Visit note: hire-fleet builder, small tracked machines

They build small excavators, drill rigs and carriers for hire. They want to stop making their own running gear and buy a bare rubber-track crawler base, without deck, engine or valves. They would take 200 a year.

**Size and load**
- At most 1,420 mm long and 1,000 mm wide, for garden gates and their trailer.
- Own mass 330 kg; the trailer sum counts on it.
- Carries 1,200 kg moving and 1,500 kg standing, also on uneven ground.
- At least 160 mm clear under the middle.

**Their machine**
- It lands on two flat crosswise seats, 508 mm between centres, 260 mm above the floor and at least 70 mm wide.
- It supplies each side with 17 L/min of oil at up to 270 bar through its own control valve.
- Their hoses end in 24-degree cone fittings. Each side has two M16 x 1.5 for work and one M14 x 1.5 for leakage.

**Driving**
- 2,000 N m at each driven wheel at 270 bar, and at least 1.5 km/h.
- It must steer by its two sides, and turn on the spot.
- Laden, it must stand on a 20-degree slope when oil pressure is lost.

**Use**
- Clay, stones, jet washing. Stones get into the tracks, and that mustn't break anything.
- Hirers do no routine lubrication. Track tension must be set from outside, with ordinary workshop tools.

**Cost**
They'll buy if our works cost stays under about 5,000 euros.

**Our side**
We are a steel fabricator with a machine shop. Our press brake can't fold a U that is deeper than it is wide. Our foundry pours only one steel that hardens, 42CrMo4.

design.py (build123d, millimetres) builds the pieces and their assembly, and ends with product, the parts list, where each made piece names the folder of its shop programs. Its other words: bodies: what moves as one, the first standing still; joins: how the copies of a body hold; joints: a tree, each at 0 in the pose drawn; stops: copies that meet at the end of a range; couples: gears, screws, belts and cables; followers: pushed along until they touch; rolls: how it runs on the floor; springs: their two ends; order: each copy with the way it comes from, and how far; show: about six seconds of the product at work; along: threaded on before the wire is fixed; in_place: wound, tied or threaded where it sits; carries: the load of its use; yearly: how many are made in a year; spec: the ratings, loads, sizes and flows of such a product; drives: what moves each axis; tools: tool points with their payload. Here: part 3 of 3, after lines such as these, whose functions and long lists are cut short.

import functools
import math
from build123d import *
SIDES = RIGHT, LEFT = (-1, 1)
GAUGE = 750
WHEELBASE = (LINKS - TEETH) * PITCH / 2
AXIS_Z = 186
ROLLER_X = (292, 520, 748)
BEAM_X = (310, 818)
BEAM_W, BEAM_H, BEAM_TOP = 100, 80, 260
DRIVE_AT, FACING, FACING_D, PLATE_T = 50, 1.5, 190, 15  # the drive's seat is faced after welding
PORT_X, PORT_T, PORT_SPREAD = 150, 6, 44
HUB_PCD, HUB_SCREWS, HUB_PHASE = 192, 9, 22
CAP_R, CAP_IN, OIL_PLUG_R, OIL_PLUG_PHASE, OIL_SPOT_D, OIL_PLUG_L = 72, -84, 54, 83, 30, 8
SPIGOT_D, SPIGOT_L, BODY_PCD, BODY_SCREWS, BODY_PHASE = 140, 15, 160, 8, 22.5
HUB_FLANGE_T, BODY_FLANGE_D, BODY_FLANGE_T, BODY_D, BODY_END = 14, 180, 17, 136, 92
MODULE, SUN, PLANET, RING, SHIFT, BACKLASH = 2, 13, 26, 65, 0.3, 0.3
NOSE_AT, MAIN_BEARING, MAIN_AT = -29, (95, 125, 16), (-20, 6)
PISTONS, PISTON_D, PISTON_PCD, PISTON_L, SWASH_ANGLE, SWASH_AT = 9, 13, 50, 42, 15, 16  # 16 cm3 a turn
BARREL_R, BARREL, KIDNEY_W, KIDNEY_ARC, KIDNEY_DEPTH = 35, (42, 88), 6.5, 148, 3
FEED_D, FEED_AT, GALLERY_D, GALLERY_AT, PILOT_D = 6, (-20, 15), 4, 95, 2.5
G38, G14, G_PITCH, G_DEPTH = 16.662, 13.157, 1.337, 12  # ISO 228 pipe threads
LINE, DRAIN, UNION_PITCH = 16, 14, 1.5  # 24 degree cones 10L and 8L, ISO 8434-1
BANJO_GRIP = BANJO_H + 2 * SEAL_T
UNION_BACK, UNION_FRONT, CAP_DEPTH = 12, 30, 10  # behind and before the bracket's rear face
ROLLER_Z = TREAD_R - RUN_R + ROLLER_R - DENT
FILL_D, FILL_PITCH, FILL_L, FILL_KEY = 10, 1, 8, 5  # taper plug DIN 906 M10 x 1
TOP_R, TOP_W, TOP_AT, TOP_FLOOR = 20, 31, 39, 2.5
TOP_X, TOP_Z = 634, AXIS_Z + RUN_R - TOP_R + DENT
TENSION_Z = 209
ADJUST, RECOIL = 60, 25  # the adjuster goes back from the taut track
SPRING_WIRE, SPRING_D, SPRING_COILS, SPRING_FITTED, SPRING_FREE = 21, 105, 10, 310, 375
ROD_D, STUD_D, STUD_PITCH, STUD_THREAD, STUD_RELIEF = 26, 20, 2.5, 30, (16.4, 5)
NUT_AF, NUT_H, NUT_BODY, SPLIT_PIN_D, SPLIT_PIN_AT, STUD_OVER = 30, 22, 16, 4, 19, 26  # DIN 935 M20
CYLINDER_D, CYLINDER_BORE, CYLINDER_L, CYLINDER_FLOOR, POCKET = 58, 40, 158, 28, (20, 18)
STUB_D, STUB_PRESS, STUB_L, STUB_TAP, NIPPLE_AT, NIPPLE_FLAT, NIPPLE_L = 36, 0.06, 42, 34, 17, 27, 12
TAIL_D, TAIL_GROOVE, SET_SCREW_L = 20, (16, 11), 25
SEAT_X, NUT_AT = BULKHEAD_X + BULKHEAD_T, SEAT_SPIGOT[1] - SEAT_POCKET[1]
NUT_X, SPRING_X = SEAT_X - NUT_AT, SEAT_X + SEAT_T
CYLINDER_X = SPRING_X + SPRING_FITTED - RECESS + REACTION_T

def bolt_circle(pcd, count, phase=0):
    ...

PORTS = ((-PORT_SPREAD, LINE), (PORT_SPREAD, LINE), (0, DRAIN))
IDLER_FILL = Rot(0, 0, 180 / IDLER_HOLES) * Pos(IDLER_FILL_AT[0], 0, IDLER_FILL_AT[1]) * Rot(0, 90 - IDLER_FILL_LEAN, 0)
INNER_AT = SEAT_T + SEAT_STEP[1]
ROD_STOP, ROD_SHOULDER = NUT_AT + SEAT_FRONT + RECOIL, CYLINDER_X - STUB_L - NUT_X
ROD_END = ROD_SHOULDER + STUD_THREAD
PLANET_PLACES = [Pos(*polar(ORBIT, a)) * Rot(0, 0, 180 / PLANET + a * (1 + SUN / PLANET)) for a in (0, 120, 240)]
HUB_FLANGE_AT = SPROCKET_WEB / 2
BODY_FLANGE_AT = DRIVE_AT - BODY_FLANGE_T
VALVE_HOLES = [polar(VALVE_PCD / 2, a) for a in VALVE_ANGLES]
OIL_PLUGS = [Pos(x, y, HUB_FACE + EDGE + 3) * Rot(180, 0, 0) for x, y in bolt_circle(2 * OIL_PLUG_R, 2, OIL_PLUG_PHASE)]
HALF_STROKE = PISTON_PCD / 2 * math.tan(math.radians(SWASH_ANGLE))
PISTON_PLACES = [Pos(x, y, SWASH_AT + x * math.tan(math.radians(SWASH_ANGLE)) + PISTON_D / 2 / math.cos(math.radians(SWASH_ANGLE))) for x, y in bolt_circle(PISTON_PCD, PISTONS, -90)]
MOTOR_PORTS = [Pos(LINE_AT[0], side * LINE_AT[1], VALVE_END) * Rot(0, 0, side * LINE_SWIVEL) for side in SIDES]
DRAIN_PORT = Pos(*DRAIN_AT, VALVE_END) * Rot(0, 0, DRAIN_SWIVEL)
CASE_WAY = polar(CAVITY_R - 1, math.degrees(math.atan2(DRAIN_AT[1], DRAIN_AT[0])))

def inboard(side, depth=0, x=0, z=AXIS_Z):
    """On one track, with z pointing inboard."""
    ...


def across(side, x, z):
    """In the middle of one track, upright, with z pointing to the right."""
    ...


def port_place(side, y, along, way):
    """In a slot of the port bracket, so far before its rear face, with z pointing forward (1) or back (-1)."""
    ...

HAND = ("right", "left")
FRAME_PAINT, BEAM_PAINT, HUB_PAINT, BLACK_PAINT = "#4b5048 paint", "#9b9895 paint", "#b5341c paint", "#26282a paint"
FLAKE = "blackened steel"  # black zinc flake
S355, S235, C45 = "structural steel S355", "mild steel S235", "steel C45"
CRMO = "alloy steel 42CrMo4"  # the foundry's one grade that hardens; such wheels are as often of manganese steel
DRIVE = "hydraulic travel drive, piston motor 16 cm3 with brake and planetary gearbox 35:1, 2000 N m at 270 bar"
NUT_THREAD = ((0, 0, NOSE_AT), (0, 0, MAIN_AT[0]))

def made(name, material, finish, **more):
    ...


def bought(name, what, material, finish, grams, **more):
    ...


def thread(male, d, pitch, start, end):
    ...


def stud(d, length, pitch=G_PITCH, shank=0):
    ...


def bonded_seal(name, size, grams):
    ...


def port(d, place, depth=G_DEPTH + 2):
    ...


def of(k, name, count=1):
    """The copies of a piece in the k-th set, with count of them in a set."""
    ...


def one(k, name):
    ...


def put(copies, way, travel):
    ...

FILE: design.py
def lead(copy, way, side, run=G_DEPTH + 2):
    """It comes in through the open guard, then screws on."""
    return {"put": [copy], "path": [[run * c for c in way], [0, -side * 100, 0]]}


def seal(k, name):
    return [one(k, f"{name} seal {part}") for part in ("ring", "lip")]


def pair(copies, travel):
    """The right and the left one of two, each from its own side."""
    return [put(c, (0, side, 0), travel) for c, side in zip(copies, SIDES)]


def screwed(screws, washers, ways):
    """Each screw takes its washer on the bench, and goes in with it."""
    return [step for screw, ring, way in zip(screws, washers, ways) for step in (
        {"group": screw.lower(), "steps": [{"put": [screw]}, put(ring, [-c for c in way], 40)]}, put(f"@{screw.lower()}", way, 40))]


def rings(k, inner, outer):
    return [[a, b] for a, b in zip(of(k, inner, 2), of(k, outer, 2))]


def hinge(name, on, moves, x, side, z):
    return {"name": name, "type": "hinge", "on": on, "moves": moves, "at": [x, side * GAUGE / 2, z], "axis": [0, 1, 0]}


pieces = {
    **made("Right outer wall", S355, FRAME_PAINT), **made("Right inner wall", S355, FRAME_PAINT),
    **made("Left outer wall", S355, FRAME_PAINT), **made("Left inner wall", S355, FRAME_PAINT), **made("Cross beam", S355, BEAM_PAINT),
    **made("End plate", S355, FRAME_PAINT), **made("Drive plate", S355, FRAME_PAINT), **made("Guard wall", S355, FRAME_PAINT),
    **made("Lid lug", S235, FRAME_PAINT), **made("Guard lid", S235, FRAME_PAINT), **made("Port bracket", S235, FRAME_PAINT),
    **made("Bulkhead", S355, FRAME_PAINT), **made("Guide rail", S355, FRAME_PAINT), **made("Top lug", S235, FRAME_PAINT),
    **made("Diaphragm", S355, FRAME_PAINT), **made("Doubler", S355, FRAME_PAINT), **made("Roller saddle", S355, FRAME_PAINT),
    **made("Line pipe", S235, "zinc steel"), **made("Drain pipe", S235, "zinc steel"),
    **made("Access cover", S235, FRAME_PAINT), **made("Data plate", "aluminium 5052-H32", "#1fa04a anodised aluminium"),
    **made("Sprocket", CRMO, BLACK_PAINT), **made("Idler wheel", CRMO, BLACK_PAINT), **made("Roller shell", CRMO, BLACK_PAINT),
    **made("Roller shaft", C45, "blackened steel"), **made("Roller collar", C45, "zinc steel"), **made("Wall shim", "steel DC01", "zinc steel"),
    **made("Top roller", C45, BLACK_PAINT), **made("Top shaft", C45, "blackened steel"),
    **made("Idler shaft", C45, "blackened steel"), **made("Idler collar", C45, "zinc steel"), **made("Slide block", C45, "zinc steel"),
    **made("Yoke arm", S355, BLACK_PAINT), **made("Yoke plate", S355, BLACK_PAINT), **made("Reaction plate", S355, BLACK_PAINT),
    **made("Recoil spring", "spring steel 54SiCr6", BLACK_PAINT), **made("Inner spring", "spring steel 54SiCr6", BLACK_PAINT),  # peened and preset
    **made("Spring seat", C45, "zinc steel"), **made("Piston", C45, "chrome"),
    **made("Grease cylinder", C45, BLACK_PAINT, threads=[thread(False, STUD_D, STUD_PITCH, (0, 0, -STUB_L), (0, 0, STUB_TAP - STUB_L))]),
    **made("Tie rod", C45, "zinc steel", threads=[thread(True, STUD_D, STUD_PITCH, (0, 0, start), (0, 0, end)) for start, end in ((-STUD_OVER, STUD_THREAD - STUD_OVER), (ROD_SHOULDER + STUD_RELIEF[1], ROD_END))]),
    **bought("Rubber track", "rubber track 230 x 72 x 42, with steel cords and forged core bars", "rubber", "#524c4b rubber", 47000),
    **bought("Drive body", DRIVE, "ductile iron", HUB_PAINT, 7100,
             threads=[*[thread(False, 10, 1.5, (x, y, BODY_FLANGE_AT), (x, y, DRIVE_AT)) for x, y in bolt_circle(BODY_PCD, BODY_SCREWS, BODY_PHASE)],
                      *[thread(False, 8, 1.25, (x, y, BODY_END), (x, y, BODY_END - G_DEPTH - 2)) for x, y in VALVE_HOLES], thread(True, MAIN_BEARING[0], 2, *NUT_THREAD)]),
    **bought("Drive hub", DRIVE, "ductile iron", HUB_PAINT, 8500,
             threads=[thread(False, 10, 1.5, (x, y, HUB_FLANGE_AT), (x, y, HUB_FLANGE_AT + HUB_FLANGE_T)) for x, y in bolt_circle(HUB_PCD, HUB_SCREWS, HUB_PHASE)]),
    **bought("Valve block", DRIVE, "ductile iron", HUB_PAINT, 1200, threads=[*[port(G38, p) for p in MOTOR_PORTS], port(G14, DRAIN_PORT)]),
    **bought("Drive cover", DRIVE, "ductile iron", HUB_PAINT, 1240, threads=[port(G38, p, OIL_PLUG_L) for p in OIL_PLUGS]),
    **bought("Oil plug", DRIVE, "steel", HUB_PAINT, 24, threads=stud(G38, OIL_PLUG_L)),
    **bought("Snap ring", DRIVE, "spring steel", "blackened steel", 25), **bought("Face seal", DRIVE, "cast iron", "blackened steel", 220),
    **bought("Ring nut", DRIVE, "steel", "blackened steel", 155, threads=[thread(False, MAIN_BEARING[0], 2, *NUT_THREAD)]), **bought("Swash plate", DRIVE, "steel", "ground steel", 510),
    **bought("Brake piston", DRIVE, "ductile iron", "steel", 370), **bought("Motor rotor", DRIVE, "steel", "ground steel", 1370),
    **bought("Motor piston", DRIVE, "steel", "bronze", 40), **bought("Motor seal", DRIVE, "rubber", "black rubber", 10),
    **bought("Motor bearing inner ring", DRIVE, "bearing steel 100Cr6", "ground steel", 36), **bought("Motor bearing outer ring", DRIVE, "bearing steel 100Cr6", "ground steel", 70),
    **bought("Hub bearing inner ring", DRIVE, "bearing steel 100Cr6", "ground steel", 190), **bought("Hub bearing outer ring", DRIVE, "bearing steel 100Cr6", "ground steel", 310),
    **bought("Bearing spacer", DRIVE, "steel", "ground steel", 110), **bought("Planet carrier", DRIVE, "case-hardening steel 16MnCr5", "steel", 535),
    **bought("First planet", DRIVE, "case-hardening steel 16MnCr5", "ground steel", 150), **bought("Second planet", DRIVE, "case-hardening steel 16MnCr5", "ground steel", 285),
    **bought("First planet bearing", DRIVE, "bearing steel 100Cr6", "ground steel", 32), **bought("Second planet bearing", DRIVE, "bearing steel 100Cr6", "ground steel", 60),
    **bought("Planet holder", DRIVE, "steel", "steel", 250), **bought("Brake shuttle", DRIVE, "steel", "ground steel", 0.6),
    **bought("Banjo end", "banjo coupling 10L for G3/8, with cutting ring and nut, 315 bar", "steel", "zinc steel", 95),
    **bought("Banjo bolt", "hollow banjo bolt G3/8, hexagon head 24, 350 bar", "steel", "zinc steel", 75, threads=stud(G38, BANJO_GRIP + G_DEPTH, shank=BANJO_GRIP - 4)),
    **bought("Drain end", "banjo coupling 8L for G1/4, with cutting ring and nut", "steel", "zinc steel", 75),
    **bought("Drain bolt", "hollow banjo bolt G1/4, hexagon head 19", "steel", "zinc steel", 50, threads=stud(G14, BANJO_GRIP + G_DEPTH, shank=BANJO_GRIP - 4)),
    **bought("Line union", "bulkhead coupling 10L, M16 x 1.5, with cutting ring and nut, 315 bar", "steel", "zinc steel", 115, threads=stud(LINE, UNION_BACK + UNION_FRONT, UNION_PITCH)),
    **bought("Drain union", "bulkhead coupling 8L, M14 x 1.5, with cutting ring and nut", "steel", "zinc steel", 95, threads=stud(DRAIN, UNION_BACK + UNION_FRONT, UNION_PITCH)),
    "Line nut": {"bought": f"ISO4035 M{LINE}x{UNION_PITCH}"}, "Drain nut": {"bought": f"ISO4035 M{DRAIN}x{UNION_PITCH}"},
    **{name: entry for kind, d in (("Line", LINE), ("Drain", DRAIN)) for name, entry in
       bought(f"{kind} cap", f"screw-on dust cap M{d} x {UNION_PITCH}", "HDPE", "black plastic", 2, threads=[thread(False, d, UNION_PITCH, (0, 0, -CAP_DEPTH), (0, 0, 0))]).items()},
    **bonded_seal("Banjo", "G 3/8, 17.28 x 23.8 x 2.03", 2.25), **bonded_seal("Drain", "G 1/4, 13.74 x 20.57 x 2.03", 2), **bonded_seal("Nipple", "M10, 10.7 x 16 x 1.5", 0.89),
    **bought("Roller bearing inner ring", "taper roller bearing 30205, 25 x 52 x 16.25", "bearing steel 100Cr6", "ground steel", 100),
    **bought("Roller bearing outer ring", "taper roller bearing 30205, 25 x 52 x 16.25", "bearing steel 100Cr6", "ground steel", 50),
    **bought("Top bearing inner ring", "sealed ball bearing 6902-2RS, 15 x 28 x 7", "bearing steel 100Cr6", "ground steel", 6),
    **bought("Top bearing outer ring", "sealed ball bearing 6902-2RS, 15 x 28 x 7", "bearing steel 100Cr6", "ground steel", 10),
    **bought("Top bore circlip", "bore circlip DIN 472 28 x 1.2, groove 29.4 x 1.3", "spring steel", "blackened spring steel", 1.8),
    **bought("Top shaft circlip", "shaft circlip DIN 471 15 x 1, groove 14.3 x 1.1", "spring steel", "blackened spring steel", 0.7),
    **{f"{name} washer": {"bought": f"ISO7089 M{d}", "finish": FRAME_PAINT} for name, d in (("Roller", 12), ("Top", 8), ("Lid", 8), ("Cover", 6))},
    **bought("Roller shim", "precision shim ring 25 x 31 x 1, steel", "steel strip, cold rolled", "steel", 2),
    **bought("Idler shim", "precision shim ring 30 x 37 x 1, steel", "steel strip, cold rolled", "steel", 3),
    **bought("Idler bearing cup", "taper roller bearing 30206, 30 x 62 x 17.25", "bearing steel 100Cr6", "ground steel", 76),
    **bought("Idler bearing cone", "taper roller bearing 30206, 30 x 62 x 17.25", "bearing steel 100Cr6", "ground steel", 154),
    **bought("Roller seal", "cassette shaft seal for mud 35 x 60 x 13, with its own sleeve, nbr", "rubber", "black rubber", 65),
    **bought("Idler seal", "cassette shaft seal for mud 40 x 65 x 13, with its own sleeve, nbr", "rubber", "black rubber", 75),
    **bought("Top seal", "cassette shaft seal for mud 18 x 32 x 8, with its own sleeve, nbr", "rubber", "black rubber", 12),
    **{name: entry for wheel in ("Roller", "Idler") for name, entry in
       bought(f"{wheel} plug", "taper screw plug DIN906 M10x1, steel, hexagon socket 5", S235, "blackened steel", 3.9, threads=stud(FILL_D, FILL_L, FILL_PITCH)).items()},
    **bought("Piston seal", "hydraulic rod seal 30 x 40 x 7, polyurethane u-cup, 400 bar", "polyurethane rubber", "#2f5fa8 rubber", 3.7),
    **bought("Wiper", "wiper seal 40 x 50 x 5, metal-cased, nbr", "rubber", "black rubber", 9),
    **bought("Grease nipple", "cone-head grease valve M10 x 1 for track adjusters", "zinc steel", "zinc steel", 24, threads=stud(10, NIPPLE_L, 1)),
    **bought("Castle nut", "castle nut DIN 935 M20", "steel", "zinc steel", 68, threads=[thread(False, STUD_D, STUD_PITCH, (0, 0, 0), (0, 0, NUT_H))]),
    **bought("Split pin", "opened split pin 4 x 40 for a castle nut M20", "mild steel", "zinc steel", 4, set=True),
    **bought("Blind rivet", "blind rivet 3.2 x 10, dome, aluminium, grip 5 to 7", "aluminium", "aluminium", 0.5, set=True),
    # The screws are grade 10.9; they and the tie rod go in with threadlocker, and the taper plugs with sealant
    "Cover screw": {"bought": "ISO4762 M6x12", "finish": FRAME_PAINT}, "Lid screw": {"bought": "ISO4762 M8x16", "finish": FRAME_PAINT},
    "Top screw": {"bought": "ISO4762 M8x16", "finish": FRAME_PAINT}, "Roller screw": {"bought": "ISO4762 M12x30", "finish": FRAME_PAINT},
    "Drive screw": {"bought": "ISO4762 M10x30", "finish": FLAKE}, "Sprocket screw": {"bought": "ISO4762 M10x30", "finish": FLAKE},

    "Idler screw": {"bought": "ISO4762 M12x25", "finish": FLAKE}, "Yoke screw": {"bought": "ISO4762 M12x25", "finish": FLAKE},
    "Set screw": {"bought": f"ISO4026 M10x{SET_SCREW_L}", "finish": FLAKE},
    "Valve screw": {"bought": "ISO4762 M8x16", "finish": FLAKE},  # these come fitted in the drive
}

bodies, joins, joints, stops, couples, springs, drives = {"frame": ["Right outer wall-1"]}, [], [], [], [], [], []
followers, flows, welding, fitting = [], [], [], []
FORWARD, BACK, ABOVE, BELOW = (1, 0, 0), (-1, 0, 0), (0, 0, 1), (0, 0, -1)

for k, (side, hand) in enumerate(zip(SIDES, HAND)):
    outer, inner, track, sprocket = f"{hand.title()} outer wall-1", f"{hand.title()} inner wall-1", one(k, "Rubber track"), one(k, "Sprocket")
    drive, y, out, inward = f"{hand} drive", side * GAUGE / 2, (0, side, 0), (0, -side, 0)

    # The frame is MAG welded, its inside from below; a pin through each screw hole places the saddles, and their seats are masked for painting
    saddles, rails = ([of(2 * k + i, name, count) for i in (0, 1)][::-side] for name, count in (("Roller saddle", len(ROLLER_X)), ("Guide rail", 2)))
    doublers, webs = of(k, "Doubler", 2), [one(k, "Bulkhead"), one(k, "Diaphragm")]
    halves = list(zip((outer, inner), ([*rails[0], *saddles[0]], [*rails[1], *saddles[1], *doublers]), of(k, "Top lug", 2)[::-side]))
    joins += [[c, wall, "weld"] for wall, inside, lug in halves for c in (*inside, lug, one(k, "End plate"), *webs)]
    joins += [[c, web, "weld"] for c, web in (*zip(doublers, webs), *[(rail, webs[1]) for rail in of(k, "Guide rail", 4)])]
    joins += [[c, inner, "weld"] for c in (outer, *of(0, "Cross beam", 2))]
    joins += [[one(k, "Drive plate"), c, "weld"] for c in (one(k, "End plate"), one(k, "Port bracket"), one(k, "Guard wall"))]
    joins += [[one(k, "Guard wall"), c, "weld"] for c in (one(k, "End plate"), *of(k, "Lid lug", 3))]
    welding.append({"group": f"{hand} weldment", "steps": [
        *[{"group": wall[:-2].lower(), "steps": [{"put": [wall]}, put(inside, way, 90)]} for (wall, inside, _), way in zip(halves, (inward, out))],
        {"put": [f"@{hand} outer wall"]}, put(webs, inward, 90), put(f"@{hand} inner wall", inward, 90),
        put(of(k, "Top lug", 2), ABOVE, 40), put(one(k, "End plate"), BACK, 40), put(one(k, "Drive plate"), BACK, 40), put(one(k, "Port bracket"), inward, 100),
        put(one(k, "Guard wall"), inward, 120), put(of(k, "Lid lug", 3), inward, 30)]})

    # Travel drive
    bodies[f"{hand} sprocket"] = [sprocket, *of(k, "Sprocket screw", HUB_SCREWS), *[one(k, n) for n in ("Drive hub", "Drive cover", "Snap ring")], *of(k, "Oil plug", 2), *of(k, "Hub bearing outer ring", 2)]
    bodies[f"{hand} motor"] = [one(k, "Motor rotor"), one(k, "Motor bearing inner ring")]
    bodies[f"{hand} carrier"] = [one(k, "Planet carrier")]
    joints += [hinge(drive, "frame", f"{hand} sprocket", 0, side, AXIS_Z), *[hinge(f"{hand} {n}", "frame", f"{hand} {n}", 0, side, AXIS_Z) for n in ("motor", "carrier")]]
    for name, on, ratio in (("First planet", f"{hand} carrier", (1 + RING / SUN) * RING / PLANET), ("Second planet", "frame", RING / PLANET)):
        for n, (copy, place) in enumerate(zip(of(k, name, 3), PLANET_PLACES)):
            body, at = f"{hand} {name.lower()} {n + 1}", (inboard(side) * place).position
            bodies[body] = [copy, of(k, f"{name} bearing", 3)[n]]
            joins.append([*bodies[body], "press"])
            joints.append(hinge(body, on, body, at.X, side, at.Z))
            couples.append({"follows": body, "drive": drive, "ratio": ratio, "between": [copy, one(k, "Drive hub")], "unit": True})
    for name, sun, planets, ratio in (("carrier", "Planet carrier", "Second planet", -PLANET / SUN), ("motor", "Motor rotor", "First planet", -PLANET / SUN - PLANET / (SUN + RING))):
        couples.append({"follows": f"{hand} {name}", "drive": f"{hand} {planets.lower()} 1", "ratio": ratio, "between": [one(k, sun), of(k, planets, 3)[0]], "unit": True})
    for n, (copy, place) in enumerate(zip(of(k, "Motor piston", PISTONS), PISTON_PLACES)):
        body, rise = f"{hand} motor piston {n + 1}", place.position.X * math.tan(math.radians(SWASH_ANGLE))
        bodies[body] = [copy]
        joints.append({"name": body, "type": "slide", "on": f"{hand} motor", "moves": body, "at": list((inboard(side) * place).position), "axis": list(inward), "range": [-HALF_STROKE - rise, HALF_STROKE - rise]})
        followers.append({"joint": body, "between": [copy, one(k, "Swash plate")], "toward": -1})
    joins += [[c, one(k, "Drive body"), "press"] for c in (*of(k, "Hub bearing inner ring", 2), *[one(k, n) for n in ("Swash plate", "Motor bearing outer ring", "Motor seal", "Planet holder")])]
    joins += [[c, one(k, "Drive hub"), "press"] for c in (*of(k, "Hub bearing outer ring", 2), one(k, "Drive cover"))]
    joins += [[one(k, a), one(k, b), "press"] for a, b in (("Motor bearing inner ring", "Motor rotor"), ("Brake shuttle", "Valve block"))]
    drives.append({"joint": drive, "by": [one(k, "Drive body"), one(k, "Motor rotor")], "rated": 2000, "peak": 2000, "speed": 180, "brake": True})
    unit = [c for name, count in (("Drive body", 1), ("Swash plate", 1), ("Brake piston", 1), ("Motor rotor", 1), ("Motor piston", PISTONS), ("Motor bearing inner ring", 1),
                                  ("Motor bearing outer ring", 1), ("Motor seal", 1), ("Planet carrier", 1), ("First planet", 3), ("Second planet", 3), ("Hub bearing inner ring", 2),
                                  ("First planet bearing", 3), ("Second planet bearing", 3), ("Planet holder", 1), ("Brake shuttle", 1),
                                  ("Hub bearing outer ring", 2), ("Bearing spacer", 1), ("Ring nut", 1), ("Face seal", 1), ("Drive hub", 1), ("Drive cover", 1), ("Snap ring", 1), ("Oil plug", 2)) for c in of(k, name, count)]

    # Tensioner, yoke and idler
    cylinder, yoke, idler = (f"{hand} {n}" for n in ("cylinder", "yoke", "idler"))
    bodies[cylinder] = [*[one(k, n) for n in ("Grease cylinder", "Reaction plate", "Grease nipple", "Wiper", "Tie rod", "Castle nut", "Split pin")], *seal(k, "Nipple")]
    bodies[yoke] = [*[one(k, n) for n in ("Yoke plate", "Piston", "Piston seal", "Set screw", "Idler shaft")], *of(k, "Yoke screw", 4),
                    *[c for n in ("Yoke arm", "Slide block", "Idler shim", "Idler collar", "Idler bearing cone", "Idler screw") for c in of(k, n, 2)]]
    bodies[idler] = [one(k, "Idler wheel"), one(k, "Idler plug"), *of(k, "Idler bearing cup", 2), *of(k, "Idler seal", 2)]
    joints += [{"name": f"{hand} recoil", "type": "slide", "on": "frame", "moves": cylinder, "at": [SPRING_X, y, TENSION_Z], "axis": list(FORWARD), "range": [-RECOIL, 0]},
               # The grease that its check valve traps holds the adjuster, which can follow a worn track 15 further
               {"name": f"{hand} adjuster", "type": "slide", "on": cylinder, "moves": yoke, "at": [CYLINDER_X + CYLINDER_L, y, TENSION_Z], "axis": list(FORWARD), "range": [-ADJUST, 0], "holds_by": "load"},
               hinge(idler, yoke, idler, WHEELBASE, side, AXIS_Z)]
    stops += [{"joint": f"{hand} adjuster", "at": -ADJUST, "between": [one(k, "Piston"), one(k, "Grease cylinder")]},
              {"joint": f"{hand} adjuster", "at": 0, "between": [one(k, "Idler wheel"), track]},
              {"joint": f"{hand} recoil", "at": 0, "between": [one(k, "Castle nut"), one(k, "Spring seat")]},
              {"joint": f"{hand} recoil", "at": -RECOIL, "between": [one(k, "Tie rod"), one(k, "Spring seat")]}]
    springs += [{"copy": one(k, n), "from": ["frame", [x, y, TENSION_Z]], "to": [cylinder, [SPRING_X + SPRING_FITTED, y, TENSION_Z]]}
                for n, x in (("Recoil spring", SPRING_X), ("Inner spring", SEAT_X + INNER_AT))]
    couples.append({"follows": idler, "drive": drive, "between": [one(k, "Idler wheel"), sprocket], "belt": track})  # the sprocket's teeth pull the track, which turns idler and rollers by friction
    joins += [[c, one(k, "Yoke plate"), "weld"] for c in of(k, "Yoke arm", 2)]
    joins += [[one(k, n), one(k, "Grease cylinder"), "press"] for n in ("Reaction plate", "Wiper")]
    joins += [[c, one(k, "Idler wheel"), "press"] for c in bodies[idler][2:]]
    joins += [[c, one(k, "Idler shaft"), "press"] for c in of(k, "Idler collar", 2)]
    fitting += [
        {"group": f"{hand} piston", "steps": [{"put": [one(k, "Piston")]}, put(one(k, "Piston seal"), BACK, 40)]},
        {"group": idler, "steps": [{"put": [one(k, "Idler wheel")]}, put(one(k, "Idler shaft"), out, 120), *pair(of(k, "Idler shim", 2), 60), *pair(rings(k, "Idler bearing cone", "Idler bearing cup"), 60),
                                   *[step for n in ("Idler seal", "Idler collar") for step in pair(of(k, n, 2), 50)], put(one(k, "Idler plug"), (across(side, 0, 0) * IDLER_FILL).z_axis.direction, 30),
                                   *[step for n in ("Slide block", "Idler screw") for step in pair(of(k, n, 2), 50)]]},
        {"group": yoke, "steps": [{"put": [one(k, "Yoke plate")]}, put(of(k, "Yoke arm", 2), FORWARD, 30), put(f"@{idler}", FORWARD, 120), *pair([of(k, "Yoke screw", 4)[:2], of(k, "Yoke screw", 4)[2:]], 40)]},
        # On the bench the piston enters its cylinder before the wiper does; then all slides in from the nose as one, guided by hand through the open underside
        {"group": f"{hand} tensioner", "steps": [  # a press shortens the springs while the nut goes on
            {"put": [one(k, "Grease cylinder")]}, put(one(k, "Reaction plate"), BACK, 50), put(seal(k, "Nipple"), out, 20), put(one(k, "Grease nipple"), out, 30),
            put(one(k, "Tie rod"), BACK, 50), *[put(one(k, n), BACK, 380) for n in ("Inner spring", "Recoil spring")], put(one(k, "Spring seat"), BACK, 90), put(one(k, "Castle nut"), BACK, 40), put(one(k, "Split pin"), ABOVE, 50),
            put(f"@{hand} piston", FORWARD, 90), put(one(k, "Wiper"), FORWARD, 110), put(f"@{yoke}", FORWARD, 40), put(one(k, "Set screw"), ABOVE, 40)]},
        put(f"@{hand} tensioner", FORWARD, 900)]

    # Bottom rollers are set, closed and filled on the bench. The saddles bear their load; shims take up the frame's width, and the screws keep them there
    wheels = []
    for i, x in enumerate(ROLLER_X):
        n, name = len(ROLLER_X) * k + i, f"{hand} roller {i + 1}"
        bodies[name] = [one(n, "Roller shell"), one(n, "Roller plug"), *of(n, "Roller bearing outer ring", 2), *of(n, "Roller seal", 2)]
        wheels.append((hinge(name, "frame", name, x, side, ROLLER_Z), bodies[name][2:]))
        joins += [[c, one(n, "Roller shaft"), "press"] for c in of(n, "Roller collar", 2)]
        fitting += [{"group": name, "steps": [{"put": [one(n, "Roller shell")]}, put(one(n, "Roller shaft"), out, 160), *pair(of(n, "Roller shim", 2), 60),
                                              *pair(rings(n, "Roller bearing inner ring", "Roller bearing outer ring"), 60), *pair(of(n, "Roller seal", 2), 50), *pair(of(n, "Roller collar", 2), 50),
                                              put(one(n, "Roller plug"), BACK, 50)]},
                    put(f"@{name}", BELOW, 100), put(of(n, "Wall shim", 2), BELOW, 40), *screwed(of(n, "Roller screw", 2), of(n, "Roller washer", 2), [(0, i, 0) for i in SIDES])]

    # Top rollers
    for n, i in zip((2 * k, 2 * k + 1), SIDES):
        name, mouth, tip = f"{hand} top roller {n % 2 + 1}", (0, i, 0), (0, -i, 0)
        bodies[name] = [one(n, "Top roller"), one(n, "Top bore circlip"), *of(n, "Top bearing outer ring", 2), one(n, "Top seal")]
        wheels.append(({**hinge(name, "frame", name, TOP_X, side, TOP_Z), "at": [TOP_X, y + i * (TOP_AT + TOP_W / 2), TOP_Z]}, bodies[name][2:]))
        joins += [[one(n, "Top bore circlip"), one(n, "Top roller"), "snap"], [one(n, "Top shaft circlip"), one(n, "Top shaft"), "snap"]]
        fitting += [{"group": f"{name} shaft", "steps": [{"put": [one(n, "Top shaft")]}, *[put(pack, tip, 30) for pack in rings(n, "Top bearing inner ring", "Top bearing outer ring")[::-1]], put(one(n, "Top shaft circlip"), tip, 10)]},
                    {"group": name, "steps": [{"put": [one(n, "Top roller")]}, put(f"@{name} shaft", mouth, 40), put(one(n, "Top bore circlip"), mouth, 20), put(one(n, "Top seal"), mouth, 20)]},
                    put(f"@{name}", ABOVE, 60), *screwed([one(n, "Top screw")], [one(n, "Top washer")], [mouth])]
    for joint, pressed in wheels:
        wheel = bodies[joint["moves"]][0]
        joints.append(joint)
        couples.append({"follows": joint["name"], "drive": drive, "between": [wheel, sprocket], "belt": track})
        joins += [[c, wheel, "press"] for c in pressed]

    fitting += [{"group": drive, "steps": [{"put": [*unit, one(k, "Valve block")]}, put(of(k, "Valve screw", len(VALVE_HOLES)), inward, 70)]},
                put(f"@{drive}", out, 240), put(of(k, "Drive screw", BODY_SCREWS), inward, 150), put(sprocket, out, 130), put(of(k, "Sprocket screw", HUB_SCREWS), out, 130)]

    # Supply: the host's pump gives each side 17 L/min at up to 270 bar, through its own spring-centred valve; there are no electrics.
    # Lines A and B (steel tube 10 x 1.5, 370 bar) run from the port bracket to the motor, and their pressure also lifts the brake; the drain (8 x 1) takes the case's leakage back.
    # The host's stop button unloads the pump, and the brake closes.
    for (at, kind), end, bar, bore in zip(PORTS, (*[(FEED_AT[0], i * FEED_AT[1], BARREL[1] + KIDNEY_DEPTH / 2) for i in SIDES], (*CASE_WAY, GALLERY_AT)), (270, 270, 2), (5, 5, 3)):
        flows.append({"of": "hydraulic oil", "bar": bar, "in": list(port_place(side, at, UNION_FRONT - 2, 1).position), "out": list((inboard(side) * Pos(*end)).position), "bore": bore})
    # Each pipe is made up with its fittings on the bench and laid in from the lid's side; its banjo is screwed down, and two nuts take up its length
    for kind, n, eye, bolt, rubber in (("Drain", k, "Drain end", "Drain bolt", "Drain"), *[("Line", 2 * k + i, "Banjo end", "Banjo bolt", "Banjo") for i in (0, 1)]):
        name, line, port_at = f"{kind.lower()} pipe {n + 1}", one(n, f"{kind} pipe"), inboard(side) * (DRAIN_PORT if kind == "Drain" else MOTOR_PORTS[n % 2])
        joins += [[one(n, end), line, "crimp"] for end in (eye, f"{kind} union")]  # the cutting rings bite into the tube
        fitting += [{"group": name, "steps": [{"put": [line]}, put(one(n, eye), -port_at.x_axis.direction, 30), put(one(n, f"{kind} union"), FORWARD, 30), put(one(2 * n, f"{kind} nut"), FORWARD, 50)]},
                    put(seal(2 * n, rubber), inward, 50), put(f"@{name}", inward, 50), put(seal(2 * n + 1, rubber), inward, 30), put(one(n, bolt), inward, 100),
                    lead(one(2 * n + 1, f"{kind} nut"), FORWARD, side, UNION_FRONT - PORT_T + 1), lead(one(n, f"{kind} cap"), FORWARD, side)]
    fitting += [put(one(k, "Guard lid"), inward, 20), *screwed(of(k, "Lid screw", 3), of(k, "Lid washer", 3), [inward] * 3),
                put(one(k, "Access cover"), out, 20), *screwed(of(k, "Cover screw", 2), of(k, "Cover washer", 2), [out] * 2)]

product = {
    "name": "Rubber track undercarriage",
    "yearly": 200,
    "pieces": pieces,
    "bodies": bodies,
    "joins": joins + [[c, "Right outer wall-1", "stake"] for c in of(0, "Blind rivet", 4)],  # the rivets are set by their mandrels
    "joints": joints,
    "stops": stops,
    "couples": couples,
    "followers": followers,
    "springs": springs,
    "drives": drives,
    "rolls": {"along": list(FORWARD), "wheels": [[f"{hand} drive", one(k, "Sprocket")] for k, hand in enumerate(HAND)]},
    "tools": [{"on": "Cross beam-1", "at": [sum(BEAM_X) / 2, 0, BEAM_TOP], "payload_kg": 1200}],  # the host's machine stands on both beams
    "carries": [{"on": of(0, "Cross beam", 2), "newtons": 14700}],
    "order": [*welding, {"put": ["@right weldment"]}, put(of(0, "Cross beam", 2), (0, 1, 0), 50), put("@left weldment", (0, 1, 0), 100), *fitting,
              put("Data plate-1", (0, -1, 0), 20), put(of(0, "Blind rivet", 4), (0, -1, 0), 20),
              *[{"put": [track], "in_place": "wound"} for track in of(0, "Rubber track", 2)]],  # the endless tracks are levered on with the idlers back
    "show": [{"move": {"roll": 900}, "seconds": 2.2}, *[{"move": {f"{hand} recoil": at for hand in HAND}, "seconds": 0.3} for at in (-RECOIL, 0)],
             {"move": {"roll": 0}, "seconds": 2.2}, *[{"move": {f"{hand} adjuster": at for hand in HAND}, "seconds": 0.6} for at in (-ADJUST, 0)]],
    "spec": {"size": [1420, 1000, None], "grams": 330000,
             "flows": flows,
             "loads": [{"in": cylinder, "bar": 320} for cylinder in of(0, "Grease cylinder", 2)]},  # the springs at their stop
}
